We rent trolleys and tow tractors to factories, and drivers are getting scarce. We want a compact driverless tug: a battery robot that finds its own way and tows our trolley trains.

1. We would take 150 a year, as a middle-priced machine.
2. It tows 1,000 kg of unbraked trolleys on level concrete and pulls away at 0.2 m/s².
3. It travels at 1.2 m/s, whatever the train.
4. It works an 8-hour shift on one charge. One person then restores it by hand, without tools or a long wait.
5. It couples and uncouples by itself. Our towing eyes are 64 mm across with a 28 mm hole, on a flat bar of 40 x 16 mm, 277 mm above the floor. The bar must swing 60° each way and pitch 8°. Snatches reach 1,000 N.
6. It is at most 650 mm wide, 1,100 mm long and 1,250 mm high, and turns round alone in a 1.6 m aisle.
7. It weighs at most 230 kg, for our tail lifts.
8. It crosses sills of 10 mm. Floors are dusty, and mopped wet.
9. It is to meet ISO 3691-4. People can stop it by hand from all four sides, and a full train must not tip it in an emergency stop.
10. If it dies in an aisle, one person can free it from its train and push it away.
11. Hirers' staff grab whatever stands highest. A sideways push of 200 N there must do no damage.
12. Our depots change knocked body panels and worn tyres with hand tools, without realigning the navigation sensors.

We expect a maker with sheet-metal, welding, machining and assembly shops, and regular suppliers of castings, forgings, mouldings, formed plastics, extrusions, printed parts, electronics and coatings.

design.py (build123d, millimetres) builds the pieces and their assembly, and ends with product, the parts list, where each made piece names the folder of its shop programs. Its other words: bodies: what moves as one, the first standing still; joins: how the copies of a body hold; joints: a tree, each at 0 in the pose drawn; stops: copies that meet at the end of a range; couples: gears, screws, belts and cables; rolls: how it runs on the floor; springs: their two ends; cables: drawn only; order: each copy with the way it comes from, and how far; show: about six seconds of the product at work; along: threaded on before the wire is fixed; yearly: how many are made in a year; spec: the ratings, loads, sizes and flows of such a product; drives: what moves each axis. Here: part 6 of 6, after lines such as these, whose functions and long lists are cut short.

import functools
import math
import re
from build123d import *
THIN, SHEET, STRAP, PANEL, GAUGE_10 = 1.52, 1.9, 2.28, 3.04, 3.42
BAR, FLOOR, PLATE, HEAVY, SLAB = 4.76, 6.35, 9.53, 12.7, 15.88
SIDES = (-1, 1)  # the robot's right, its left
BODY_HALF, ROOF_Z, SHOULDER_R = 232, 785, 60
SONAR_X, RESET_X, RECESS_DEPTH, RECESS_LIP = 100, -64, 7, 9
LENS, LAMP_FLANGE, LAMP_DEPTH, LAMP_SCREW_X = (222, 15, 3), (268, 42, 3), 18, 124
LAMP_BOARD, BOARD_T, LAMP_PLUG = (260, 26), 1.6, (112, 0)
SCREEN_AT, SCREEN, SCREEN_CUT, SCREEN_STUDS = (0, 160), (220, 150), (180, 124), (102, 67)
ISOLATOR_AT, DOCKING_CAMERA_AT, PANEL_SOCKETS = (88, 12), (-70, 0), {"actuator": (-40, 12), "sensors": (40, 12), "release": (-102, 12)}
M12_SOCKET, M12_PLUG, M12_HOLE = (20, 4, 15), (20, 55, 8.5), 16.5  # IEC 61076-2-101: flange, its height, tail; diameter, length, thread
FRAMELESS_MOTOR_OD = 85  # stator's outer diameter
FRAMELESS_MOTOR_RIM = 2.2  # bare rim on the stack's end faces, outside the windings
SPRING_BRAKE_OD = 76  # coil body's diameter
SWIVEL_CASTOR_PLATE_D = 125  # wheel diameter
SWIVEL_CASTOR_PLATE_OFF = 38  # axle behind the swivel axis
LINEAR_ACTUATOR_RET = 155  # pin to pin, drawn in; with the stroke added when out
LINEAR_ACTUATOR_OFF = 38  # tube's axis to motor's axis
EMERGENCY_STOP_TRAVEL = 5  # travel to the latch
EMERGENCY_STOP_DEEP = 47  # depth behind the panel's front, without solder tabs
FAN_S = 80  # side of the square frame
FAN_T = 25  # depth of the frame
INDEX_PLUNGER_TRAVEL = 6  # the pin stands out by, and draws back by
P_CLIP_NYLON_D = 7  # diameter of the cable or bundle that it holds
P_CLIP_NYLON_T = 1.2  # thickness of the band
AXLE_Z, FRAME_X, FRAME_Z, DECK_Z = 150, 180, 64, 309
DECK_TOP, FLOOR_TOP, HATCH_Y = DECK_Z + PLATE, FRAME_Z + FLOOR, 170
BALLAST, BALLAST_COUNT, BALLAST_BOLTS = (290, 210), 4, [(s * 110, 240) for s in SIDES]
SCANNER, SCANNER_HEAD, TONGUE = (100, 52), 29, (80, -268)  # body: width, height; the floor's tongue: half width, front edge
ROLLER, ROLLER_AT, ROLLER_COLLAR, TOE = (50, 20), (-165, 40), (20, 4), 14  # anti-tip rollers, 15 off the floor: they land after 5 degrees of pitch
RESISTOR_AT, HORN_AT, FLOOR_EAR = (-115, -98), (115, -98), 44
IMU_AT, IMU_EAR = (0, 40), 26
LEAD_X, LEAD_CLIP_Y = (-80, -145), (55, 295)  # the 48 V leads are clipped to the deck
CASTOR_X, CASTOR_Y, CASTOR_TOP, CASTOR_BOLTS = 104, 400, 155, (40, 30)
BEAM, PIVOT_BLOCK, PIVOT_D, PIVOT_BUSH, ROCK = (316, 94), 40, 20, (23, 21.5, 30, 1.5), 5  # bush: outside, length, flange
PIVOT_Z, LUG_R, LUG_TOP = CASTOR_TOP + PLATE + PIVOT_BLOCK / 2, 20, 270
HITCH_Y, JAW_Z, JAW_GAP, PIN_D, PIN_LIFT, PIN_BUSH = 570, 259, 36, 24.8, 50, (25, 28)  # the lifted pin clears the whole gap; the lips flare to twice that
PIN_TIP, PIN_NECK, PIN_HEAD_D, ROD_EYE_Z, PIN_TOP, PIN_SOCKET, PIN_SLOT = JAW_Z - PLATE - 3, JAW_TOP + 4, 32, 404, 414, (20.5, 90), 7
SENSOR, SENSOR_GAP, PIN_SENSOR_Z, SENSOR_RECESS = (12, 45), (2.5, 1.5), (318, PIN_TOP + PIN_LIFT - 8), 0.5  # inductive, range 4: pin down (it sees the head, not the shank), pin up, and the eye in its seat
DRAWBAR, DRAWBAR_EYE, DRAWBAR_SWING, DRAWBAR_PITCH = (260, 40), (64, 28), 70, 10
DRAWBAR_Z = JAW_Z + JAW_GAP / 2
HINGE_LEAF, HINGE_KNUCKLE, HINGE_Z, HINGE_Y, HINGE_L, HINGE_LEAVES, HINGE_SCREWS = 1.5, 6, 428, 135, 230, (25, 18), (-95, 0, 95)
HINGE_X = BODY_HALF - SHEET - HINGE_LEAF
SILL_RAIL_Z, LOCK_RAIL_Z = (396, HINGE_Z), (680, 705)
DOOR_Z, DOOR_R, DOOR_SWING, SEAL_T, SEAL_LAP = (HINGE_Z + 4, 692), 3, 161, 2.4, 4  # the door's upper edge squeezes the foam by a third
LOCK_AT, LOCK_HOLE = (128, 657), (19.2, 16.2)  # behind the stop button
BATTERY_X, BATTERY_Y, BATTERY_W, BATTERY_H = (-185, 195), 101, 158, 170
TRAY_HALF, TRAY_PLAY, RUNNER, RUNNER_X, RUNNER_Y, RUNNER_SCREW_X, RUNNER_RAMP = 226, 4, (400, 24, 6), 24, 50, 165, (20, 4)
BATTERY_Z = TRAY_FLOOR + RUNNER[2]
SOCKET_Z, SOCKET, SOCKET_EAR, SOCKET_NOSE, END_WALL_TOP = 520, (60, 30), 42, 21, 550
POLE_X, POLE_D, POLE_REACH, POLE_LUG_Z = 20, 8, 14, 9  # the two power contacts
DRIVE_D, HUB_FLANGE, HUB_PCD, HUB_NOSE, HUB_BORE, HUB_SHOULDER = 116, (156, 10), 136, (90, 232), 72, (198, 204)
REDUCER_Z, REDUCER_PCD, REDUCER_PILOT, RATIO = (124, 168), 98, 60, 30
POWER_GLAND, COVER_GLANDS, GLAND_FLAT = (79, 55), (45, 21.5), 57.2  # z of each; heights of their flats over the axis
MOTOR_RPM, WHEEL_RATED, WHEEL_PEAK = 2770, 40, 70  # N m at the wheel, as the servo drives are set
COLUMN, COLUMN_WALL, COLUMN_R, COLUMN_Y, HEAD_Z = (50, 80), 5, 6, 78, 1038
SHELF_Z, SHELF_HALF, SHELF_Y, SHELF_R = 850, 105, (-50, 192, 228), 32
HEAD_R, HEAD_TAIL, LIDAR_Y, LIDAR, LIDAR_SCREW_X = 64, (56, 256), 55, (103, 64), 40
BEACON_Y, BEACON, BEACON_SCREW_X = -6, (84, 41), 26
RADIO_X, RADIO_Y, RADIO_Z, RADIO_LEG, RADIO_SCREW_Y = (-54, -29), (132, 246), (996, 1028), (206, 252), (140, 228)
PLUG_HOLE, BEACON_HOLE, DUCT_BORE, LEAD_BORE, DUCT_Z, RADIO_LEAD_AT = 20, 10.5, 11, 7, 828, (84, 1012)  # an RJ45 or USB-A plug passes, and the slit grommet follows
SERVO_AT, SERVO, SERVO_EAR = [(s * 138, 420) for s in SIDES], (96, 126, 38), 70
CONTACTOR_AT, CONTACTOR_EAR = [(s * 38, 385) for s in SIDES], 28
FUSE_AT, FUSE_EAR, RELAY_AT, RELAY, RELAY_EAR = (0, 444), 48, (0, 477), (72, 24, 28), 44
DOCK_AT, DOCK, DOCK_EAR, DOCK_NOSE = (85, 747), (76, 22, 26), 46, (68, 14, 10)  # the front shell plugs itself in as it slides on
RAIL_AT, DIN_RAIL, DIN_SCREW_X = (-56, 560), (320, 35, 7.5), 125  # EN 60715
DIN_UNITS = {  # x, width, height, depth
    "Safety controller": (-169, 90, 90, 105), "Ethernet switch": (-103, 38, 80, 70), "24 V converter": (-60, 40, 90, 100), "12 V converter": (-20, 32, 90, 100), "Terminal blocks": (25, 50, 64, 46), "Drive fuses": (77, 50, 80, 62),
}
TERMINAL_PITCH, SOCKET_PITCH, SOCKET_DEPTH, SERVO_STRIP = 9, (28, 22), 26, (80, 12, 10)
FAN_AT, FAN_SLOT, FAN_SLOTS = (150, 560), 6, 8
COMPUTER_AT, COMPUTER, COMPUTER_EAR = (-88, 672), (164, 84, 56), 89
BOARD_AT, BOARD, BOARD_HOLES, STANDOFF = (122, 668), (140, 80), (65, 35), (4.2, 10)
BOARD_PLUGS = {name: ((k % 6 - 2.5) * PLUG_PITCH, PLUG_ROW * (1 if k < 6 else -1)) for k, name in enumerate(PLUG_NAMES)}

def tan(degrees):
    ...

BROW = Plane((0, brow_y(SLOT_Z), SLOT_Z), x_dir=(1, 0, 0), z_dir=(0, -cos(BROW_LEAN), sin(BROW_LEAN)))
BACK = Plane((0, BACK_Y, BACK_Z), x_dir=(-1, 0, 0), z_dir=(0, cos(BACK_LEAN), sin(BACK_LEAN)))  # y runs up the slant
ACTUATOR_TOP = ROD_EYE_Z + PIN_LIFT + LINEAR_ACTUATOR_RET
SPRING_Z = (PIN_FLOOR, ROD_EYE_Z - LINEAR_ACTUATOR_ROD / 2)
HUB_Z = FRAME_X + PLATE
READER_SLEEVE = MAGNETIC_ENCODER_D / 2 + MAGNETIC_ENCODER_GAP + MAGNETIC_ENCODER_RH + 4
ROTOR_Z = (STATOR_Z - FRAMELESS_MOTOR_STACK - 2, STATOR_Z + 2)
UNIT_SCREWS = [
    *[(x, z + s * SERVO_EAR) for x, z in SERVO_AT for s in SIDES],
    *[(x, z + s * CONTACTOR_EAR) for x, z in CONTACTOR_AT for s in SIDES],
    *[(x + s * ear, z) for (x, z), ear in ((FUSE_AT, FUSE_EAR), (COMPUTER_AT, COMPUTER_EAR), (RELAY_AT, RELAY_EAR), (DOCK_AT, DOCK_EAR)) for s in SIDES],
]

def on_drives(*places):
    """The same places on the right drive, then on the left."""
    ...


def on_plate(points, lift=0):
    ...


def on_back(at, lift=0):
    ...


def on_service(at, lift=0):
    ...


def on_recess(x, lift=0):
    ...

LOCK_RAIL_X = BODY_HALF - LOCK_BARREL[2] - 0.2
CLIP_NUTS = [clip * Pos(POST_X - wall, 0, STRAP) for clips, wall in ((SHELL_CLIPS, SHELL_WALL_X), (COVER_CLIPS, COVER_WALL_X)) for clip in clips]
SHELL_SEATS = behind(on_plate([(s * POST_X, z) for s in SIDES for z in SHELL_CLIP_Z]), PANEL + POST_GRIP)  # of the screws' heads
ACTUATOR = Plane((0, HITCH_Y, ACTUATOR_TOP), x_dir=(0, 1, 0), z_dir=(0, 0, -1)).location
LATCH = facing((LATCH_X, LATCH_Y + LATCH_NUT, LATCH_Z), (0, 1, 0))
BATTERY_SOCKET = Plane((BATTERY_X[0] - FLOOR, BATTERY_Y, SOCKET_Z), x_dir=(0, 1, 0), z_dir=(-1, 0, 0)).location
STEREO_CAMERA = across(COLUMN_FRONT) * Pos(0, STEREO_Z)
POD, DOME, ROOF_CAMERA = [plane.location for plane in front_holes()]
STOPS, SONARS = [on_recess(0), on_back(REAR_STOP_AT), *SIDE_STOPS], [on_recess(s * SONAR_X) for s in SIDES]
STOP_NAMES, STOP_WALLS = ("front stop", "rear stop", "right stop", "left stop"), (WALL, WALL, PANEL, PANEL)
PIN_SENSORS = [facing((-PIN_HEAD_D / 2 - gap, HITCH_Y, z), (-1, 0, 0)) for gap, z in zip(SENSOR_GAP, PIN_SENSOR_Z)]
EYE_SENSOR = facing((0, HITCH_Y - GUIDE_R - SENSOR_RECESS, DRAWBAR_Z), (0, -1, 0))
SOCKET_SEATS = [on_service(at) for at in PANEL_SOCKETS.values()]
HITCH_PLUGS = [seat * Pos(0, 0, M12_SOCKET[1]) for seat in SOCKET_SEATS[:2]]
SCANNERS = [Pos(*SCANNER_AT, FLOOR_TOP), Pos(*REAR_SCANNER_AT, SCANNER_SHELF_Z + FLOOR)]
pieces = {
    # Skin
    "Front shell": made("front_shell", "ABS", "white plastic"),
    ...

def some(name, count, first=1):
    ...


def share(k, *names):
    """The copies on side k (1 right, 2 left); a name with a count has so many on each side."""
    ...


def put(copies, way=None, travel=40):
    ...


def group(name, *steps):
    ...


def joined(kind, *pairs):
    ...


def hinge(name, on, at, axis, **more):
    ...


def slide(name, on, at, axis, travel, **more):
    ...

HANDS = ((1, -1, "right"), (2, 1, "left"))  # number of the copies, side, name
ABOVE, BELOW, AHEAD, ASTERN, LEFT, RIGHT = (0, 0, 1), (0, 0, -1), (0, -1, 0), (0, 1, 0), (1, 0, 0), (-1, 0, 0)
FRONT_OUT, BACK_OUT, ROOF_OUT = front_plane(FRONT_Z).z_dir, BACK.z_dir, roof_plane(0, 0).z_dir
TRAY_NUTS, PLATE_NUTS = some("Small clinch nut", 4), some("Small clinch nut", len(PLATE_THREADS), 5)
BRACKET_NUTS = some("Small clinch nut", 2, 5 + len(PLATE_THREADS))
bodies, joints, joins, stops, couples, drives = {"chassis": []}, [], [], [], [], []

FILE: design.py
for k, s, hand in HANDS:
    wheel, rotor, swivel, door = f"{hand} wheel", f"{hand} rotor", f"{hand} swivel", f"{hand} door"
    bodies |= {
        wheel: share(k, "Tyre", "Wheel", "Wheel disc", "Hub cap", "Cap lock washer", "Cap screw", ("Wheel screw", 5), "Axle", "Axle key", "Axle nut", ("Hub bearing cone", 2), "Reducer output"),
        rotor: share(k, "Rotor shaft", "Motor rotor", "Pinion key", "Brake key", ("Motor bearing inner ring", 2), "Brake disc", "Encoder ring", ("Encoder set screw", 2), "Reducer input"),
        swivel: share(k, "Castor fork"),
        f"{hand} castor": share(k, "Castor wheel"),
        door: share(k, "Side door", "Hinge moving leaf", "Lock barrel", "Lock nut"),
        f"{hand} lock": share(k, "Lock knob", "Lock cam"),
        f"{hand} roller": share(k, "Anti-tip roller"),
    }
    joints += [
        hinge(wheel, "chassis", (s * sum(HUB_SHOULDER) / 2, 0, AXLE_Z), LEFT),
        hinge(rotor, "chassis", (s * sum(ROTOR_Z) / 2, 0, AXLE_Z), LEFT),
        hinge(swivel, "rocker", (s * CASTOR_X, CASTOR_Y, CASTOR_TOP), ABOVE),
        hinge(f"{hand} castor", swivel, (s * CASTOR_X, CASTOR_Y + SWIVEL_CASTOR_PLATE_OFF, SWIVEL_CASTOR_PLATE_D / 2), LEFT),
        hinge(door, "chassis", (s * (HINGE_X + HINGE_KNUCKLE / 2), HINGE_Y, HINGE_Z), (0, s, 0), range=[0, DOOR_SWING], after={f"{hand} lock": 90}, holds_by=share(k, "Hinge moving leaf", "Hinge fixed leaf")),
        hinge(f"{hand} lock", door, (s * BODY_HALF, *LOCK_AT), RIGHT, range=[0, 90], holds_by=[f"Lock knob-{k}", f"Lock barrel-{k}"]),  # its detents aren't drawn
        hinge(f"{hand} roller", "chassis", (s * (HUB_Z + ROLLER_COLLAR[1] + ROLLER[1] / 2), *ROLLER_AT), LEFT),
    ]
    stops += [{"joint": "rocker", "at": -s * ROCK, "between": [f"Bump stop-{k}", f"Tail cheek-{k}"]}, {"joint": door, "at": DOOR_SWING, "between": [f"Side door-{k}", "Rear skirt-1"]}]
    couples += [{"follows": rotor, "drive": wheel, "ratio": RATIO, "between": share(k, "Reducer input", "Reducer output"), "unit": True}]
    drives += [{"joint": wheel, "by": share(k, "Stator stack", "Motor rotor"), "rated": WHEEL_RATED, "peak": WHEEL_PEAK, "speed": round(MOTOR_RPM * 6 / RATIO), "brake": True}]
    joins += joined(
        "weld",  # MIG fillets, but the hinge leaf is spot welded
        (f"Drive plate-{k}", ["Floor plate-1", "Nose plate-1", "Bulkhead-1", "Deck-1", f"Mudguard-{k}"]),
        (f"Tail cheek-{k}", ["Bulkhead-1", "Hitch plate-1", "Deck-1", *some("Rocker lug", 2)]),
        ("Clevis back-1", share(k, "Clevis jaw", "Eye guide")),
        (f"Lock rail-{k}", f"Stop plate-{k}"),
        *[(post, [*share(k, "Tower foot", "Sill rail", "Lock rail"), f"Cross tube-{n}"]) for n, post in enumerate(share(k, "Front post", "Rear post"), 1)],
        (f"Cross tube-{k}", "Mast seat-1"),
        (f"Sill rail-{k}", "Battery tray-1"),
        (f"Hinge moving leaf-{k}", f"Side door-{k}"),
    )
    joins += joined(
        "press",
        (f"Hub housing-{k}", share(k, ("Hub bearing cup", 2), "Hub seal")),
        (f"Axle-{k}", share(k, ("Hub bearing cone", 2))),
        (f"Rotor shaft-{k}", share(k, ("Motor bearing inner ring", 2))),
        (f"Motor housing-{k}", f"Motor bearing outer ring-{2 * k - 1}"),
        (f"Pivot bush-{k}", "Pivot block-1"),
        (f"Jaw bush-{k}", f"Clevis jaw-{k}"),
    )
    # The tyre is bonded, stator and rotor are set in retaining compound, and the door seal is self-adhesive
    joins += joined("glue", (f"Tyre-{k}", f"Wheel-{k}"), (f"Stator stack-{k}", f"Motor housing-{k}"), (f"Motor rotor-{k}", f"Rotor shaft-{k}"), (f"Door seal-{k}", f"Lock rail-{k}"))
    joins += joined("snap", (f"Pivot circlip-{k}", "Pivot pin-1"), *[(gland, f"Motor cover-{k}") for gland in share(k, ("Signal gland", 2))])

bodies |= {
    "rocker": ["Rocker beam-1", "Pivot block-1", *some("Pivot bush", 2), *some("Bump stop", 2), *some("Castor plate", 2), *some("Castor bolt", 8)],
    "hitch rod": ["Actuator rod-1", "Spring pin-1"],
    "hitch pin": ["Hitch pin-1", "Pin knob-1", "Pin spring-1"],
    "drawbar": ["Trolley drawbar-1"],
    "battery": ["Battery-1"],
    "battery latch": ["Latch pin-1"],
    **{name: [f"Stop head-{k}"] for k, name in enumerate(STOP_NAMES, 1)},
    "fan": ["Fan rotor-1"],
}
joints = [
    hinge("rocker", "chassis", (0, CASTOR_Y, PIVOT_Z), ASTERN, range=[-ROCK, ROCK], holds_by="load"),  # the floor holds it, and it swings only where the floor is uneven
    *joints,
    slide("hitch rod", "chassis", (0, HITCH_Y, ACTUATOR_TOP - LINEAR_ACTUATOR_RET + PIN_LIFT), ABOVE, PIN_LIFT),
    slide("hitch pin", "hitch rod", (0, HITCH_Y, ROD_EYE_Z), ABOVE, PIN_LIFT),
    {"name": "drawbar", "type": "ball", "on": "chassis", "moves": "drawbar", "at": [0, HITCH_Y, DRAWBAR_Z], "axis": ABOVE, "slack": True, "holds_by": "load",  # an eye that is loose on the pin, and whose trolley carries the far end
     "range": {"tilt": [-DRAWBAR_PITCH, DRAWBAR_PITCH], "lean": [-DRAWBAR_PITCH, DRAWBAR_PITCH], "turn": [-DRAWBAR_SWING, DRAWBAR_SWING]}},
    slide("battery latch", "chassis", LATCH.position, ASTERN, INDEX_PLUNGER_TRAVEL, holds_by=["Latch pin-1", "Latch body-1"]),  # its spring isn't drawn
    slide("battery", "chassis", (0, BATTERY_Y, BATTERY_Z), LEFT, TRAY_HALF - BATTERY_X[0], comes_out=True, after={"left lock": 90, "left door": DOOR_SWING, "battery latch": INDEX_PLUNGER_TRAVEL}, holds_by=["Latch pin-1", "Battery-1"]),
    *[slide(name, "chassis", at.position, -Plane(at).z_dir, EMERGENCY_STOP_TRAVEL, holds_by=share(k, "Stop head", "Stop body")) for k, (name, at) in enumerate(zip(STOP_NAMES, STOPS), 1)],
    hinge("fan", "chassis", on_plate([FAN_AT], FAN_T / 2)[0].position, AHEAD),
]
stops += [{"joint": f"drawbar.{way}", "at": s * DRAWBAR_PITCH, "between": ["Trolley drawbar-1", "Hitch pin-1"]} for way in ("tilt", "lean") for s in SIDES]
stops += [{"joint": "hitch pin", "at": at, "between": ["Hitch pin-1", "Spring pin-1"]} for at in (0, PIN_LIFT)]
drives += [{"joint": "hitch rod", "by": ["Actuator housing-1", "Actuator rod-1"], "rated": 500, "peak": 500, "speed": 20, "brake": True}]
joins += joined(
    "weld",
    ("Floor plate-1", ["Nose plate-1", "Bulkhead-1", "Scanner guard-1"]),
    ("Deck-1", "Service panel-1"),
    ("Pivot block-1", "Rocker beam-1"),
    ("Scanner shelf-1", "Clevis back-1"),
    ("Actuator hood-1", "Clevis jaw-2"),
    ("Rail arm-1", ["Cross tube-2", "Rail lug-1"]),
    ("Battery tray-1", ["Tray end-1", "Latch boss-1"]),
    ("Mast column-1", ["Mast foot-1", "Mast shelf-1", "Mast gusset-1", "Head plate-1"]),
    ("Mast stay-1", ["Mast shelf-1", "Head plate-1"]),
)
joins += joined(
    "glue",  # methacrylate adhesive
    ("Front shell-1", ["Bezel-1", "Face panel-1", "Recess insert-1", "Lamp housing-1", "Plug bracket-1", *some("Shell clip", 4)]),
    ("Lamp housing-1", "Lamp lens-1"),
    ("Rear cover-1", some("Cover clip", 4)),
    ("Front skirt-1", [*some("Skirt clip", 2), *some("Skirt lug", 2)]),
    ("Rear skirt-1", [*some("Skirt clip", 2, 3), *some("Skirt lug", 2, 3), *some("Skirt plate", 2)]),
)
joins += joined("press", ("Actuator rod-1", "Spring pin-1"), ("Plug bracket-1", BRACKET_NUTS), ("Electronics plate-1", [*some("Standoff", 4), *some("Clinch nut", 4, 9), *PLATE_NUTS]), ("Battery tray-1", TRAY_NUTS))
joins += joined("press", *zip([*some("Shell clip", 4), *some("Cover clip", 4)], some("Clinch nut", 8)), *zip([*some("Front post", 2), *some("Rear post", 2)], some("Tube plug", 4)))
joins += joined("press", *zip(some("Stud cover", 2), some("Contactor", 2)))
joins += joined("clamp", ("DIN rail-1", [f"{name}-1" for name in DIN_UNITS]))
# Screws on the drives, castors, ballast, hitch, mast and rail go in with medium thread lock, and the reducers' two faces get flange sealant


def drive_steps(k, s):
    out, inward = (s, 0, 0), (-s, 0, 0)
    rings = [[f"Motor bearing {ring} ring-{n}" for ring in ("outer", "inner")] for n in (2 * k - 1, 2 * k)]
    set_screws = share(k, ("Encoder set screw", 2))
    return [
        group(
            f"motor {k}",
            put(share(k, "Motor housing")),
            put(rings[0], inward, 60),
            put(share(k, "Stator stack", "Stator windings", "Hall board"), inward, 60),
            group(f"rotor {k}", put(share(k, "Rotor shaft")), put(share(k, "Motor rotor"), inward, 120), put(rings[1], inward, 80)),
            put(f"@rotor {k}", inward, 90),
            put(share(k, "Power gland"), ABOVE, 20),
            put(share(k, "Motor O ring"), inward, 80),
            put(share(k, "Preload washer"), inward, 80),
            put(share(k, "End shield"), inward, 80),
            put(share(k, ("Cover pillar", 3)), inward, 80),
            {"put": share(k, "Pinion key"), "path": [[0, 0, 3.5], [s * 30, 0, 0]]},
            {"put": share(k, "Brake key"), "path": [[0, 0, 3.5], [-s * 70, 0, 0]]},
            put(share(k, "Brake disc", "Brake armature", "Brake body"), inward, 70),
            put(share(k, "Encoder plate"), inward),
            put(share(k, ("Brake screw", 3)), inward, 60),
            put(share(k, "Encoder ring", "Encoder reader"), inward),
            put(set_screws[0], (0, s, 0), 20),
            put(set_screws[1], BELOW, 20),
            put(share(k, ("Reader screw", 2)), inward),
        ),
        group(
            f"drive {k}",
            put(share(k, "Hub housing")),
            put([f"Hub bearing cup-{2 * k - 1}", f"Hub bearing cone-{2 * k - 1}"], out),
            put(share(k, "Hub seal"), out),
            put(share(k, "Axle"), out, 100),
            put([f"Hub bearing cup-{2 * k}", f"Hub bearing cone-{2 * k}"], inward, 70),
            put(share(k, "Axle nut"), inward),
            {"put": share(k, "Axle key"), "path": [[0, 0, 8], [-s * 40, 0, 0]]},
            put(share(k, "Reducer case", "Reducer input", "Reducer output"), inward),
            put(share(k, ("Reducer screw", 4)), inward, 60),
            put(f"@motor {k}", inward),
            put(share(k, ("Tie screw", 4)), inward, 100),
            put(share(k, "Motor cover"), inward, 70),
            put(share(k, ("Pillar screw", 3)), inward),
            put(share(k, ("Signal gland", 2)), ABOVE, 20),
        ),
        put(f"@drive {k}", out, 200),
        put(share(k, ("Hub screw", 6)), out),
        group(f"wheel {k}", put(share(k, "Wheel")), put(share(k, "Tyre"), out, 80)),
        put(f"@wheel {k}", out, 90),
        put(share(k, ("Wheel screw", 5)), out),
        put(share(k, "Wheel disc"), out),
        put(share(k, "Hub cap"), out),
        put(share(k, "Cap lock washer"), out),
        put(share(k, "Cap screw"), out),
    ]


def door_steps(k, s, hand):
    out = (s, 0, 0)
    return [
        put(share(k + 2, "Stop body", "Stop head"), out),
        *[{"put": share(k + 2, name), "path": [[-s * 50, 0, 0], [0, 62, 0], [s * 150, 0, 0]]} for name in ("Stop nut", "Stop contacts")],
        group(
            f"door {k}",
            put(share(k, "Side door")),
            put(share(k, "Hinge fixed leaf", "Hinge moving leaf"), (-s, 0, 0)),
            put(share(k, "Lock barrel", "Lock knob"), out),
            put(share(k, "Lock nut"), (-s, 0, 0)),
            put(share(k, "Lock cam"), (-s, 0, 0)),
        ),
        {"put": [f"{hand.capitalize()} sill-1"], "path": [[0, 0, 2], [s * 40, 0, 0]]},
        {"put": [f"@door {k}"], "turn": {"at": [s * LOCK_RAIL_X, LOCK_AT[0], LOCK_RAIL_Z[0]], "axis": [0, -s, 0], "angle": 5}, "path": [[0, 0, -15], [s * 60, 0, 0]]},  # hooked behind the rail, and swung in
        put(share(k, ("Hinge screw", 3)), out),
    ]


def clip_steps(name, first):
    """Each clip gets its nut, and is bonded in from the cover's middle."""
    steps = []
    for n, nut in enumerate(map(Plane, CLIP_NUTS[first:first + 4]), 1):
        seat = {"put": [f"Clinch nut-{first + n}"], "path": [list(nut.z_dir * 2), list(nut.x_dir * -30)]}
        steps += [group(f"{name} {n}", put(f"{name}-{n}"), seat), put(f"@{name} {n}", -nut.x_dir)]
    return steps


def through_doors(copies, seats):
    return [{"put": [copy], "path": [[0, 46, 0], [0, 0, sum(DOOR_Z) / 2 - at.position.Z], [math.copysign(120, at.position.X), 0, 0]]} for copy, at in zip(copies, seats)]


def stop_button(k, out):
    return [put(share(k, "Stop body", "Stop head"), out), put(share(k, "Stop nut"), -out), put(share(k, "Stop contacts"), -out)]


order = [
    put("Floor plate-1"),
    put("Bulkhead-1", ABOVE),
    put("Nose plate-1", ABOVE),
    *[put(f"Drive plate-{k}", (s, 0, 0)) for k, s, _ in HANDS],
    group("tail", put("Tail cheek-1"), put(some("Rocker lug", 2), LEFT), put("Tail cheek-2", LEFT), put("Hitch plate-1", ASTERN)),
    put("@tail", ASTERN),
    put("Deck-1", ABOVE),
    put("Service panel-1", ABOVE),
    put("Scanner guard-1", BELOW),
    *[put(f"Mudguard-{k}", (s, 0, 0), 80) for k, s, _ in HANDS],
    *[put(share(k, "Roller stud", "Anti-tip roller"), (s, 0, 0)) for k, s, _ in HANDS],
    put("Deck grommet-1", ABOVE),
    put(["Isolator-1", "Docking camera-1", *some("Panel socket", 3)], BACK_OUT, 70),
    put(["Isolator nut-1", "Stud nut-5", *some("Socket nut", 3)], -BACK_OUT, 60),
    group(
        "rocker",
        put("Rocker beam-1"),
        put("Pivot block-1", ABOVE),
        put("Pivot bush-1", ASTERN),
        put("Pivot bush-2", AHEAD),
        put(some("Bump stop", 2), ABOVE),
        *[put(share(k, "Castor plate", "Castor fork", "Castor wheel"), BELOW) for k, _, _ in HANDS],
        put(some("Castor bolt", 8), BELOW, 20),
    ),
    put("@rocker", BELOW, 160),
    put("Pivot pin-1", ASTERN, 180),
    put("Pivot circlip-1", ASTERN, 15),
    put("Pivot circlip-2", AHEAD, 15),
    *[step for k, s, _ in HANDS for step in drive_steps(k, s)],
    *[{"put": [copy], "path": [[0, -30, 0], [0, 0, 260]]} for copy in some("Ballast plate", BALLAST_COUNT)],  # through the deck's hatch
    put(some("Ballast washer", 2), AHEAD),
    put(some("Ballast bolt", 2), AHEAD, 90),
    put(["Safety scanner-1", "Brake resistor-1", "Horn-1", "Inertial sensor-1"], ABOVE, 300),
    put([*some("Floor screw", 6), *some("Unit screw", 2, len(UNIT_SCREWS) + 1)], ABOVE),
    *[put(some(name, 4), ABOVE) for name in ("Cable clip", "Clip washer", "Clip screw")],
    group(
        "tower",
        *[group(f"side {k}", put(f"Tower foot-{k}"), put(share(k, "Front post", "Rear post"), ABOVE), put(share(k, "Sill rail", "Lock rail"), (s, 0, 0)), put(f"Stop plate-{k}", BELOW)) for k, s, _ in HANDS],
        put("@side 1"),
        put(some("Cross tube", 2), LEFT),
        put("@side 2", LEFT),
        put("Mast seat-1", ABOVE),
        put("Rail arm-1", ASTERN),
        put("Rail lug-1", BACK_OUT),
        group("tray", put("Battery tray-1"), put(TRAY_NUTS, BELOW), put("Tray end-1", ABOVE, 60), put("Latch boss-1", ASTERN)),
        {"put": ["@tray"], "path": [[0, 0, 5], [480, 0, 0]]},
    ),
    put("@tower", ABOVE),
    put(some("Tower washer", 6), ABOVE),
    put(some("Tower bolt", 6), ABOVE),
    put(some("Tube plug", 2), ABOVE),
    put(some("Tube plug", 2, 3), BACK.y_dir),
    put(some("Runner", 2), ABOVE, 20),
    put(some("Runner screw", 4), ABOVE, 20),
    put(some("Guide rail", 2), ABOVE),
    put(some("Guide screw", 4), AHEAD),
    put(some("Guide screw", 4, 5), ASTERN),
    put(["Battery socket-1", *some("Socket contact", 2)], RIGHT, 60),
    put(some("Socket screw", 2), RIGHT),
    group("latch", put(["Latch body-1", "Latch pin-1"]), put("Latch nut-1", AHEAD)),
    put("@latch", ASTERN, 25),
    *[put(f"Door seal-{k}", (s, 0, 0)) for k, s, _ in HANDS],
    group(
        "electronics",
        put("Electronics plate-1"),
        put([*some("Standoff", 4), *PLATE_NUTS], ASTERN),
        put([*some("Grommet", 2), *some("Clinch nut", 4, 9)], AHEAD),
        put([*some("Servo drive", 2), *some("Contactor", 2), "Fuse holder-1", "Release relay-1", "Shell socket-1", "Computer-1", "DIN rail-1", "Vehicle board-1"], AHEAD),
        put(["Fan frame-1", "Fan rotor-1"], AHEAD),
        put(some("Fan screw", 4), ASTERN),
        put([*some("Unit screw", len(UNIT_SCREWS)), *some("DIN rail screw", 2), *some("Board screw", 4)], AHEAD),
        *[put(f"{name}-1", RIGHT, 330) for name in list(DIN_UNITS)[::-1]],  # each also snaps on and off from the front
        put([*some("Stud cover", 2), *some("Bar pillar", 4)], AHEAD),
        put(some("Tie bar", 2), AHEAD),
        put(some("Bar screw", 4), AHEAD),
    ),
    put("@electronics", AHEAD),
    put(some("Post spacer", 4), ASTERN, 30),
    *[{"put": share(k, ("Plate bolt", 2)), "path": [[0, 40, 0], [-s * 70, 0, 0]]} for k, s, _ in HANDS],
    put("Roof strip-1", ABOVE, 120),
    group(
        "mast",
        put("Mast foot-1"),
        put("Mast column-1", ABOVE),
        put("Mast gusset-1", ASTERN),
        put("Mast shelf-1", ABOVE, 200),
        put("Mast stay-1", ABOVE),
        put("Head plate-1", ABOVE),
        put(["Beacon body-1", "Beacon lens-1"], AHEAD, 100),
        put(some("Beacon screw", 2), BELOW, 20),
        put(["Lidar base-1", "Lidar head-1"], ABOVE),
        put(some("Lidar screw", 2), BELOW),
        put("Stereo camera-1", AHEAD),
        put(some("Camera screw", 2), AHEAD),
        put("Lead grommet-1", RIGHT),
        put("Duct grommet-1", AHEAD),
        put("Radio bracket-1", BELOW),
        put(some("Bracket screw", 2), BELOW),
        put("Radio-1", BELOW),
        put(some("Radio screw", 2), RIGHT),
    ),
    put("@mast", ABOVE),
    put(some("Mast bolt", 4), BELOW),
    # Covers, doors, hitch and battery come last, and go off again with frame, drives, tower and mast standing
    put("Right roof-1", RIGHT, 200),
    put("Left roof-1", LEFT, 200),
    put(some("Roof screw", 4), ABOVE, 20),
    group(
        "rear",
        put("Rear cover-1"),
        *clip_steps("Cover clip", 4),
        put("Screen-1", BACK_OUT, 70),
        *stop_button(2, BACK_OUT),
        put(some("Screen nut", 4), -BACK_OUT, 60),
    ),
    put("@rear", ASTERN, 400),
    put(some("Post spacer", 4, 5), -BACK_OUT),
    put(some("Cover screw", 4), -BACK_OUT),
    put("Roof rail-1", BACK_OUT),
    *[{"put": [copy], "path": [list(BACK_OUT * -200), [-160, 0, 0]]} for copy in ("Rail washer-1", "Rail end screw-1")],  # through the door's opening
    put("Rail screw-1", BELOW),
    group("front skirt", put("Front skirt-1"), put([*some("Skirt clip", 2), *some("Skirt lug", 2)], ASTERN)),
    put("@front skirt", AHEAD, 300),
    group("rear skirt", put("Rear skirt-1"), put("Skirt clip-3", LEFT), put("Skirt clip-4", RIGHT), put(some("Skirt lug", 2, 3), AHEAD), put("Skirt plate-1", RIGHT), put("Skirt plate-2", LEFT)),
    put("@rear skirt", ASTERN, 520),
    *[{"put": some(name, 2), "path": [[0, 0, 60], [0, -100, 0]]} for name in ("Skirt washer", "Skirt screw")],
    put(some("Skirt washer", 6, 3), ABOVE, 12),
    put([*some("Skirt screw", 2, 3), *some("Lug screw", 4)], ABOVE, 18),
    group(
        "front",
        put("Front shell-1"),
        *clip_steps("Shell clip", 0),
        group("plug", put("Plug bracket-1"), put(BRACKET_NUTS, AHEAD), put("Shell plug-1", ASTERN), put(some("Plug screw", 2), ASTERN)),
        put("@plug", BELOW),
        put(["Bezel-1", "Face panel-1"], AHEAD),
        put(["Camera pod-1", "Pod glass-1"], FRONT_OUT),
        put("Stud nut-3", -FRONT_OUT),
        put("Recess insert-1", -FRONT_OUT),
        group("lamp", put("Lamp housing-1"), put("Lamp lens-1", BROW.z_dir), put("Lamp board-1", -BROW.z_dir), put(some("Lamp screw", 2), -BROW.z_dir)),
        put("@lamp", ASTERN),
        *stop_button(1, FRONT_OUT),
        put([*some("Sonar", 2), "Reset button-1"], FRONT_OUT, 60),
        put(["Dome antenna-1", "Roof camera-1"], ROOF_OUT),
        put(some("Stud nut", 2), -ROOF_OUT, 20),
        put(["Stud nut-4", *some("Sonar nut", 2)], -FRONT_OUT, 60),
    ),
    put("@front", AHEAD, 300),
    *through_doors(some("Post spacer", 4, 9), SHELL_SEATS),
    *through_doors(some("Shell screw", 4), SHELL_SEATS),
    group(
        "hitch",
        put("Clevis back-1"),
        put([*some("Eye guide", 2), "Scanner shelf-1"], ASTERN),
        put(some("Clevis jaw", 2), ASTERN),
        put("Actuator hood-1", ABOVE),
        put("Jaw bush-1", BELOW, 15),
        put("Jaw bush-2", ABOVE, 15),
        put(some("Hitch sensor", 2), RIGHT),
        put("Hitch sensor-3", AHEAD),
        put(some("Sensor nut", 2), RIGHT, 50),
        {"put": some("Sensor nut", 2, 3), "path": [[10, 0, 0], [0, 0, 20], [0, -100, 0]]},
        put("Sensor nut-5", AHEAD),
        {"put": ["Safety scanner-2"], "path": [[0, 0, SCANNER_HEAD + 1], [160, 0, 0]]},
        put(some("Shelf screw", 2), ABOVE),
    ),
    put("@hitch", ASTERN, 60),
    put(some("Clevis washer", 4), ASTERN, 30),
    put(some("Clevis bolt", 4), ASTERN, 30),
    put("Trolley drawbar-1", ASTERN, 140),
    group("lifter", put(["Actuator housing-1", "Actuator motor-1", "Actuator rod-1"]), put("Pin spring-1", BELOW), put("Hitch pin-1", BELOW, 100), put("Spring pin-1", LEFT)),
    put("@lifter", ABOVE, 400),
    put("Pin knob-1", LEFT),
    put(some("Actuator spacer", 2), ABOVE),
    put("Actuator bolt-1", LEFT, 70),
    put("Actuator nut-1", RIGHT),
    put(some("Hitch plug", 2), BACK_OUT, 15),
    put("Battery-1", LEFT, 430) | {"aside": {"Latch pin-1": [0, INDEX_PLUNGER_TRAVEL, 0]}},
    *[step for k, s, hand in HANDS for step in door_steps(k, s, hand)],
]

# Harness
# A run of several cores is drawn as one cable; its ties to the tie bars, tower, frame and covers, and the units' own plugs, aren't drawn
# The front shell's leads end in its docking plug, and the hitch's in two plugs on the service panel. Screen, rear stop, roof camera, rear scanner
# and eye sensor are unplugged at the unit, and a drive's three leads at the electronics plate.
# Rails; there is no mains on board, the pack is charged outside the robot
#   48 V battery, 60 A: pack, blind-mate socket, main fuse, isolator; 10 mm2. The socket's pilot contacts make last and part first: one loop lets
#   the pack precharge and switch on its output, the other goes to the safety controller, so the power pins never make or break current.
#   48 V drives, 2 x 20 A peak: from the isolator through both contactors in series to the terminals, and through a 25 A fuse each on 2.5 mm2.
#   48 V branches, 2 x 10 A: from the first contactor's live stud through fused terminals to the converters.
#   24 V, 10 A: converter to safety controller with both scanners, Ethernet switch and vehicle board (1 A at most).
#   24 V hitch, 3 A: from the safety controller through two of its relay contacts in series; the H bridge has no other supply.
#   12 V, 10 A: converter to computer and screen (4 A). 5 V: the computer's USB sockets.
# Loads and inputs
#   Each motor (18 A rated, 20 A peak) with its Hall sensors and encoder: its own servo drive, 20 A rated, 50 A peak.
#   Each brake (24 V 0.6 A): its servo drive's brake output, through the resting contacts of the release relay.
#   Brake resistor: the right servo drive's chopper, on the common bus.
#   Four stop buttons and both scanners, on two channels each, the pilot loop and the reset button: safety controller. It cuts the hitch's 24 V
#   at once, starts the servo drives' braking ramp by their stop inputs, then cuts their torque and brakes, and opens both contactors.
#   Speed and direction: encoder and Hall signals of each drive, as two channels, to the safety controller, which switches the scanners' fields.
#   It allows 0.3 m/s astern and at the tail in a turn on the spot, with the rear field on. A full train stays in line on dropped brakes from
#   1 m/s, which is its limit unless the trolleys are braked; in bends it is slowed at 0.35 m/s2.
#   A dead robot is pushed with a hold-to-run pendant, which has its own 24 V battery, in the release socket: this pulls the release relay, which
#   changes both brakes over to the pendant and opens the stop circuit. The hitch pin lifts by its knob.
#   Hitch actuator (2 A): H bridge of the vehicle board. Lamp, beacon, horn and fan: its switched outputs. Sonars and hitch sensors: its inputs.
#   Only leads of one pin-out share a kind of plug on that board.
#   The robot is coupled only with the eye seated and the pin down, and free only with the pin up.
#   CAN: computer, vehicle board, left and right servo drive, battery. Ethernet: computer, safety controller, scanners, and with power lidar and radio.
#   Cameras and inertial sensor: USB. Dome antenna: coaxial lead to the computer's modem.
BEND = 3.4  # bend radius, in diameters
PIN_PITCH = 2.5  # JST XH


def cable(diameter, colour, start, moves, end):
    """A lead between two terminals, each a point and the way out of it. Each move sets coordinates; a letter alone goes in line with the end."""
    radius = BEND * diameter
    first, last = [point + way * (radius + 8) for point, way in (start, end)]
    corners = [start[0], first]
    for move in moves.split():
        to = {axis: float(value) if value else getattr(last, axis.upper()) for axis, value in re.findall(r"([xyz])([-\d.]*)", move)}
        corners.append(Vector(*[to.get(axis, now) for axis, now in zip("xyz", corners[-1])]))
    corners += [last, end[0]]
    ways = [(a, (b - a).normalized()) for a, b in zip(corners, corners[1:]) if (b - a).length > 0.1]
    through = [start]
    for (_, before), (corner, after) in zip(ways, ways[1:]):
        reach = radius * tan(before.get_angle(after) / 2)
        through += [(corner - before * reach, before), (corner + after * reach, after)] * (reach > 0.1)
    through.append((end[0], -end[1]))
    return {"d": diameter, "finish": f"{colour} rubber", "through": [["chassis", [round(c, 2) for c in point], [round(c, 3) for c in way]] for point, way in through]}


def terminal(place, at=(0, 0, 0), way=(0, 0, 1)):
    """At and way are given in the coordinates of place."""
    plane = Plane(place)
    return plane.from_local_coords(at), plane.from_local_coords(way) - plane.origin


def back_of(place, depth, x=0):
    return terminal(place, (x, 0, -depth), (0, 0, -1))


def on_unit(unit, at, way=(0, 0, 1)):
    return terminal(on_plate([unit])[0], at, way)


def din(name, row, number):
    x, width, height, depth = DIN_UNITS[name]
    return on_unit((x, RAIL_AT[1]), (6 + number * TERMINAL_PITCH - width / 2, row * (height / 2 - 7), depth - 14))


def servo(k, row, x):
    return on_unit(SERVO_AT[k], (x, SERVO[1] / 2 - 8, SERVO[2] + SERVO_STRIP[2])) if row > 0 else on_unit(SERVO_AT[k], (x, 2 - SERVO[1] / 2, SERVO[2] + SERVO_STRIP[2] / 2), (0, -1, 0))


def computer(row, number):
    return on_unit(COMPUTER_AT, (number * SOCKET_PITCH[0], COMPUTER[1] / 2 + 2, SOCKET_DEPTH + row * SOCKET_PITCH[1] / 2), (0, 1, 0))


def board(plug, pin=0):
    x, y = BOARD_PLUGS[plug]
    return on_unit(BOARD_AT, (x + pin * PIN_PITCH / 2, y, STANDOFF[1] - PANEL + BOARD_T))


def lamp_pin(pin):
    return back_of(BROW.location * Pos(0, pin * PIN_PITCH / 2), LAMP_DEPTH + BOARD_T, LAMP_PLUG[0])


def stud_of(k, side):
    return on_unit(CONTACTOR_AT[k], (side * 10, 0, 60))


def socket(y, out=POLE_LUG_Z):
    return terminal(BATTERY_SOCKET, (y, -SOCKET[1] / 2, out), (0, -1, 0))


def in_drive(k, z, radius):
    return terminal(on_drives()[k], (0, radius, z), (0, 1, 0))


def relay(number):
    return on_unit(RELAY_AT, ((number - 2.5) * RELAY[0] / 6, 0, RELAY[2]))


def dock(x):
    return on_unit(DOCK_AT, (x, -DOCK[1] / 2, DOCK[2] - 8), (0, -1, 0))


def shell_plug(x):
    return on_unit(DOCK_AT, (x, -DOCK[1] / 2, 2 * DOCK[2] - 6), (0, -1, 0))


def scanner(k, side):
    """The front one's leads leave upward, the rear one's sideways."""
    return terminal(SCANNERS[k], (side * SCANNER[0] / 2, -15, 20), (side, 0, 0)) if k else terminal(SCANNERS[k], (side * 15, 30, SCANNER[1]))


def hitch_plug(k, x=0):
    return terminal(HITCH_PLUGS[k], (x, 0, M12_PLUG[1] - M12_PLUG[2]))


def sensor(place):
    return terminal(place, (0, 0, SENSOR[1]))


SAFETY, SWITCH, RAIL_24, RAIL_12, BUS, FUSES = DIN_UNITS
TOP_ROW, LOW_ROW = 1, -1
LEAD_Z = DECK_TOP + P_CLIP_NYLON_T + P_CLIP_NYLON_D / 2
cables = [
    # 48 V
    cable(7, "red", socket(POLE_X), "z685 x30 y-120 z y", on_unit(FUSE_AT, (30, 0, 28))),  # battery plus
    cable(7, "red", on_unit(FUSE_AT, (-40, 0, 16), (-1, 0, 0)), f"x{LEAD_X[0]} z{LEAD_Z} y xz", back_of(on_service(ISOLATOR_AT), 50, -5)),  # fuse to isolator
    cable(7, "red", back_of(on_service(ISOLATOR_AT), 50, 5), f"x{LEAD_X[1]} z{LEAD_Z} y-35 x y z", stud_of(0, -1)),  # isolator to first contactor
    cable(7, "red", stud_of(0, 1), "x", stud_of(1, -1)),  # first to second contactor
    cable(7, "red", stud_of(1, 1), "x100 z485 x z y", din(BUS, LOW_ROW, 4)),  # second contactor to terminals
    cable(7, "black", socket(-POLE_X), "y10 x z640 y z", din(BUS, TOP_ROW, 2)),  # battery minus
    cable(8, "orange", din(BUS, TOP_ROW, 3), "y xz", din(FUSES, TOP_ROW, 4)),  # terminals to drive fuses
    cable(8, "orange", din(FUSES, LOW_ROW, 0), "y-115 z420 x z y", servo(0, TOP_ROW, 33)),  # right servo drive
    cable(8, "orange", din(FUSES, LOW_ROW, 3), "y-105 xz", servo(1, TOP_ROW, 10)),  # left servo drive
    cable(6, "red", on_unit(CONTACTOR_AT[0], (-14, 0, 55), (-1, 0, 0)), "z490 y-115 x z y", din(BUS, LOW_ROW, 2)),  # branch feed
    cable(5, "red", din(BUS, LOW_ROW, 0), "y xz", din(RAIL_24, LOW_ROW, 3)),  # 24 V converter
    cable(5, "red", din(BUS, TOP_ROW, 1), "y xz", din(RAIL_12, TOP_ROW, 1)),  # 12 V converter
    # Drives
    cable(8, "orange", in_drive(0, POWER_GLAND[0], FRAMELESS_MOTOR_OD / 2 - FRAMELESS_MOTOR_RIM), "z256 y z x", servo(0, LOW_ROW, -8)),  # right motor and Hall sensors
    cable(4.5, "green", in_drive(0, COVER_GLANDS[1], READER_SLEEVE), "z295 y z330 x z", servo(0, LOW_ROW, 33)),  # right encoder
    cable(8, "orange", in_drive(1, POWER_GLAND[0], FRAMELESS_MOTOR_OD / 2 - FRAMELESS_MOTOR_RIM), "z256 y z x", servo(1, LOW_ROW, 8)),  # left motor and Hall sensors
    cable(4.5, "green", in_drive(1, COVER_GLANDS[1], READER_SLEEVE), "z295 y z330 x z", servo(1, LOW_ROW, -33)),  # left encoder
    cable(6, "orange", terminal(Pos(*RESISTOR_AT, FLOOR_TOP), (0, 0, 30)), "z305 y-15 x y z", servo(0, LOW_ROW, -30)),  # brake resistor
    # Brakes
    cable(4.5, "black", in_drive(0, COVER_GLANDS[0], SPRING_BRAKE_OD / 2 - 3), "z305 y-35 x15 z415 y x z", relay(1)),  # right brake
    cable(4.5, "black", in_drive(1, COVER_GLANDS[0], SPRING_BRAKE_OD / 2 - 3), "z305 y-35 x80 z410 x y z", relay(4)),  # left brake
    cable(4, "black", servo(0, TOP_ROW, 20), "y-90 z505 x z y", relay(0)),  # right brake output
    cable(4, "black", servo(1, TOP_ROW, -35), "y-90 z505 x z y", relay(5)),  # left brake output
    cable(4, "black", back_of(SOCKET_SEATS[2], M12_SOCKET[2]), "z330 y-20 x z415 y z", relay(3)),  # release socket
    # 24 V and 12 V
    cable(4, "blue", din(RAIL_24, TOP_ROW, 0), "y-135 x y", din(SAFETY, TOP_ROW, 7)),  # safety controller
    cable(4, "blue", din(RAIL_24, LOW_ROW, 1), "xz", din(SWITCH, LOW_ROW, 2)),  # Ethernet switch
    cable(5, "blue", din(RAIL_24, TOP_ROW, 2), "y-130 x110 y-75 z x y", board("supply")),  # vehicle board
    cable(4, "blue", din(SAFETY, TOP_ROW, 6), "z645 y-100 x y-70 z y", board("hitch supply")),  # switched supply of the hitch
    cable(5, "blue", din(RAIL_12, TOP_ROW, 0), "z y x", computer(TOP_ROW, 0)),  # computer
    # Stop circuit
    cable(4, "yellow", din(SAFETY, LOW_ROW, 4), "z480 x z", on_unit(CONTACTOR_AT[0], (0, 14, 50))),  # first contactor's coil
    cable(4, "yellow", din(SAFETY, LOW_ROW, 5), "z485 x z", on_unit(CONTACTOR_AT[1], (0, 14, 50))),  # second contactor's coil
    cable(4, "yellow", din(SAFETY, LOW_ROW, 3), "y-135 z x y", servo(0, TOP_ROW, -8)),  # right drive's stop, torque off and brake supply
    cable(4, "yellow", din(SAFETY, LOW_ROW, 8), "y-130 x y-90 z y", servo(1, TOP_ROW, -12)),  # left drive's stop, torque off and brake supply
    cable(4, "yellow", din(SAFETY, LOW_ROW, 2), "z x y", servo(0, TOP_ROW, -22)),  # right drive's speed
    cable(4, "yellow", din(SAFETY, LOW_ROW, 7), "y-135 z x y", servo(1, TOP_ROW, -2)),  # left drive's speed

    cable(4, "yellow", din(SAFETY, LOW_ROW, 6), "y-135 x z y", relay(2)),  # release relay's contact
    cable(5, "yellow", din(SAFETY, LOW_ROW, 0), "y-150 x-170 z y x", scanner(0, -1)),  # front scanner
    cable(5, "yellow", din(SAFETY, LOW_ROW, 1), "y-140 x-155 z330 y400 x-5 z295 y480 z x-80 y x", scanner(1, -1)),  # rear scanner
    cable(5, "yellow", din(SAFETY, TOP_ROW, 0), "z635 y-95 x z730 y z", back_of(STOPS[2], EMERGENCY_STOP_DEEP, 5)),  # right stop button
    cable(4, "yellow", din(SAFETY, TOP_ROW, 1), "z630 y-95 x-150 z730 y x z", socket(-5, 20)),  # battery's pilot loop
    cable(5, "yellow", din(SAFETY, TOP_ROW, 3), "z730 x-135 y185 x z y", back_of(STOPS[1], EMERGENCY_STOP_DEEP, 5)),  # rear stop button
    cable(5, "yellow", din(SAFETY, TOP_ROW, 4), "z645 y-85 x35 y-5 z610 x z y", back_of(STOPS[3], EMERGENCY_STOP_DEEP, 5)),  # left stop button
    cable(5, "yellow", din(SAFETY, TOP_ROW, 5), "y-135 z675 x20 y-70 x z710 y z", dock(-10)),  # front stop and reset buttons, to the shell's socket
    # CAN
    cable(4, "purple", computer(TOP_ROW, 2), "x25 z x y", board("computer")),  # computer to vehicle board
    cable(4, "purple", board("drives"), "y-105 x z y", servo(1, TOP_ROW, 33)),  # to the left servo drive
    cable(4, "purple", servo(1, TOP_ROW, -23), "y-85 z505 x z y", servo(0, TOP_ROW, 6)),  # to the right servo drive
    cable(4, "purple", servo(0, TOP_ROW, -35), "y-110 z510 x-120 z735 x-150 y x z", socket(5, 20)),  # to the battery
    # Hitch
    cable(4.5, "black", board("hitch"), "z730 x165 y190 x125 z x y", back_of(SOCKET_SEATS[0], M12_SOCKET[2])),  # actuator's socket
    cable(4.5, "black", hitch_plug(0), "y z x", terminal(ACTUATOR, (-0.9 * LINEAR_ACTUATOR_OFF, 0, -6), (0, 0, -1))),  # actuator
    cable(3, "grey", board("hitch sensors", -2), "z615 y-20 x30 z637 y5 z425 y190 z x y", back_of(SOCKET_SEATS[1], M12_SOCKET[2])),  # sensors' socket
    cable(3, "grey", hitch_plug(1, 2.5), "y545 z x y", sensor(PIN_SENSORS[0])),  # pin down
    cable(3, "grey", hitch_plug(1, -2.5), "y x z", sensor(PIN_SENSORS[1])),  # pin up
    cable(3, "grey", board("hitch sensors", 2), "z615 y-75 z330 y400 x z y", sensor(EYE_SENSOR)),  # eye seated
    # Vehicle board
    cable(3, "black", back_of(Pos(-3, BEACON_Y, SHELF_Z + PLATE), 0), "z828 y54 z770 y-25 z725 x70 y-50 z x y", board("beacon")),  # beacon
    cable(4, "grey", board("horn"), "y-75 z515 y-130 x z y", terminal(Pos(*HORN_AT, FLOOR_TOP), (-35, 0, 20), RIGHT)),  # horn
    cable(3, "grey", board("fan"), "y-75 x z y", on_unit(FAN_AT, (0, -FAN_S / 2, FAN_T / 2), (0, -1, 0))),  # fan
    cable(3, "grey", board("lamp"), "y-55 z675 x z705 y z", dock(6)),  # lamp, to the shell's socket
    cable(4, "grey", board("right sonar"), "y-70 x135 z710 x y z", dock(18)),  # right sonar, to the shell's socket
    cable(4, "grey", board("left sonar"), "y-65 z x145 y x", dock(30)),  # left sonar, to the shell's socket
    # Computer and network
    cable(6, "green", back_of(Pos(0, LIDAR_Y + 14, HEAD_Z + HEAVY), 0), "z730 y-25 z635 y-105 x z y", din(SWITCH, TOP_ROW, 3)),  # lidar
    cable(4.5, "black", terminal(Pos(sum(RADIO_X) / 2, RADIO_Y[0], RADIO_LEAD_AT[1]), way=AHEAD), "y84 x-7 z730 y-5 x y-105 z y", din(SWITCH, TOP_ROW, 1)),  # radio
    cable(4.5, "green", din(SWITCH, TOP_ROW, 0), "y-105 z y", computer(TOP_ROW, -1)),  # switch to computer
    cable(4.5, "green", din(SWITCH, TOP_ROW, 2), "y xz", din(SAFETY, TOP_ROW, 8)),  # switch to safety controller
    cable(4.5, "green", din(SWITCH, LOW_ROW, 0), "y-105 z y-155 x y", scanner(0, 1)),  # switch to front scanner
    cable(4.5, "green", din(SWITCH, LOW_ROW, 1), "y-105 z480 x-65 y-20 z325 y60 x5 y400 z280 y480 z x75 y x", scanner(1, 1)),  # switch to rear scanner
    cable(4, "black", back_of(STEREO_CAMERA, 0), "y61 z920 x11z880 z770 x y z", computer(LOW_ROW, 2)),  # stereo camera
    cable(3, "black", terminal(ROOF_CAMERA, (6, 15, 16), ASTERN), "x16y-70z822 x12y-58z843 x3y-20z842 y14z828 y54 z735 x y z", computer(LOW_ROW, 1)),  # roof camera
    cable(6, "black", computer(LOW_ROW, -1), "y150 z695 x-70 y z x", back_of(on_back(SCREEN_AT), 34)),  # screen, with its 12 V
    cable(4, "black", computer(LOW_ROW, 0), "y25 z695 y-5 x z y", terminal(Pos(*IMU_AT, DECK_TOP + 20))),  # inertial sensor
    cable(4, "black", computer(LOW_ROW, -2), "z745 x-110 y195 z x y", back_of(on_service(DOCKING_CAMERA_AT), 14)),  # docking camera
    cable(4, "black", computer(TOP_ROW, 1), "y-20 x30 z710 y-65 x y z", dock(-23)),  # camera pod, to the shell's socket
    cable(3, "black", computer(TOP_ROW, -2), "z750 y-10 x25 y z x", dock(-32)),  # dome antenna, to the shell's socket
    # In the front shell
    cable(5, "yellow", shell_plug(-14), "y x z", back_of(STOPS[0], EMERGENCY_STOP_DEEP, 5)),  # front stop button
    cable(4, "yellow", shell_plug(-5), "z675 y x z", back_of(on_recess(RESET_X), 24)),  # reset button
    cable(4, "grey", shell_plug(18), "y x z", back_of(SONARS[0], 46)),  # right sonar
    cable(4, "grey", shell_plug(30), "y-195 z645 y-225 x150 z y x", back_of(SONARS[1], 46)),  # left sonar
    cable(4, "black", shell_plug(-23), "z705 y-195 x z y", back_of(POD, 14)),  # camera pod
    cable(3, "black", shell_plug(-32), "x30 z775 x z y", back_of(DOME, 14)),  # dome antenna
    cable(1.4, "red", shell_plug(4), "z710 y z x", lamp_pin(-1)),  # lamp, 24 V
    cable(1.4, "black", shell_plug(8), "z715 y-85 z x y", lamp_pin(1)),  # lamp, switched 0 V
]

product = {
    "name": "Cart-towing autonomous mobile robot",
    "yearly": 150,
    "pieces": pieces,
    "bodies": bodies,
    "joins": joins,
    "joints": joints,
    "stops": stops,
    "couples": couples,
    "springs": [{"copy": "Pin spring-1", "from": ["hitch pin", [0, HITCH_Y, SPRING_Z[0]]], "to": ["hitch rod", [0, HITCH_Y, SPRING_Z[1]]]}],
    "drives": drives,
    "rolls": {"along": AHEAD, "wheels": [[f"{hand} {kind}", f"{name}-{k}"] for k, _, hand in HANDS for kind, name in (("wheel", "Tyre"), ("castor", "Castor wheel"))]},
    "cables": cables,
    "order": order,
    "show": [
        {"move": {"hitch rod": PIN_LIFT}, "seconds": 0.8},
        {"move": {"hitch rod": 0}, "seconds": 0.8},
        {"light": True, "seconds": 0.4},
        {"move": {"roll": 900}, "seconds": 2},
        {"move": {"roll": 1300, "drawbar.turn": 40, "left swivel": 30, "right swivel": 30}, "seconds": 1.2},
        {"move": {"roll": 1700, "drawbar.turn": 0, "left swivel": 0, "right swivel": 0}, "seconds": 1.2},
    ],
    # The hitch is built for a snatch of 1000 N. The drives pull 533 N, the tyres grip 550 N at a friction of 0.6, and the brakes hold 800 N; a train of 1000 kg rolls at 235 N, and starts at 0.2 m/s2 with 475 N
    "spec": {"grams": 200000, "volts": 48, "watts": 300, "run_hours": 8, "loads": [{"on": "Hitch pin-1", "newtons": 1000, "way": ASTERN, "at": [0, HITCH_Y, DRAWBAR_Z]}]},
}
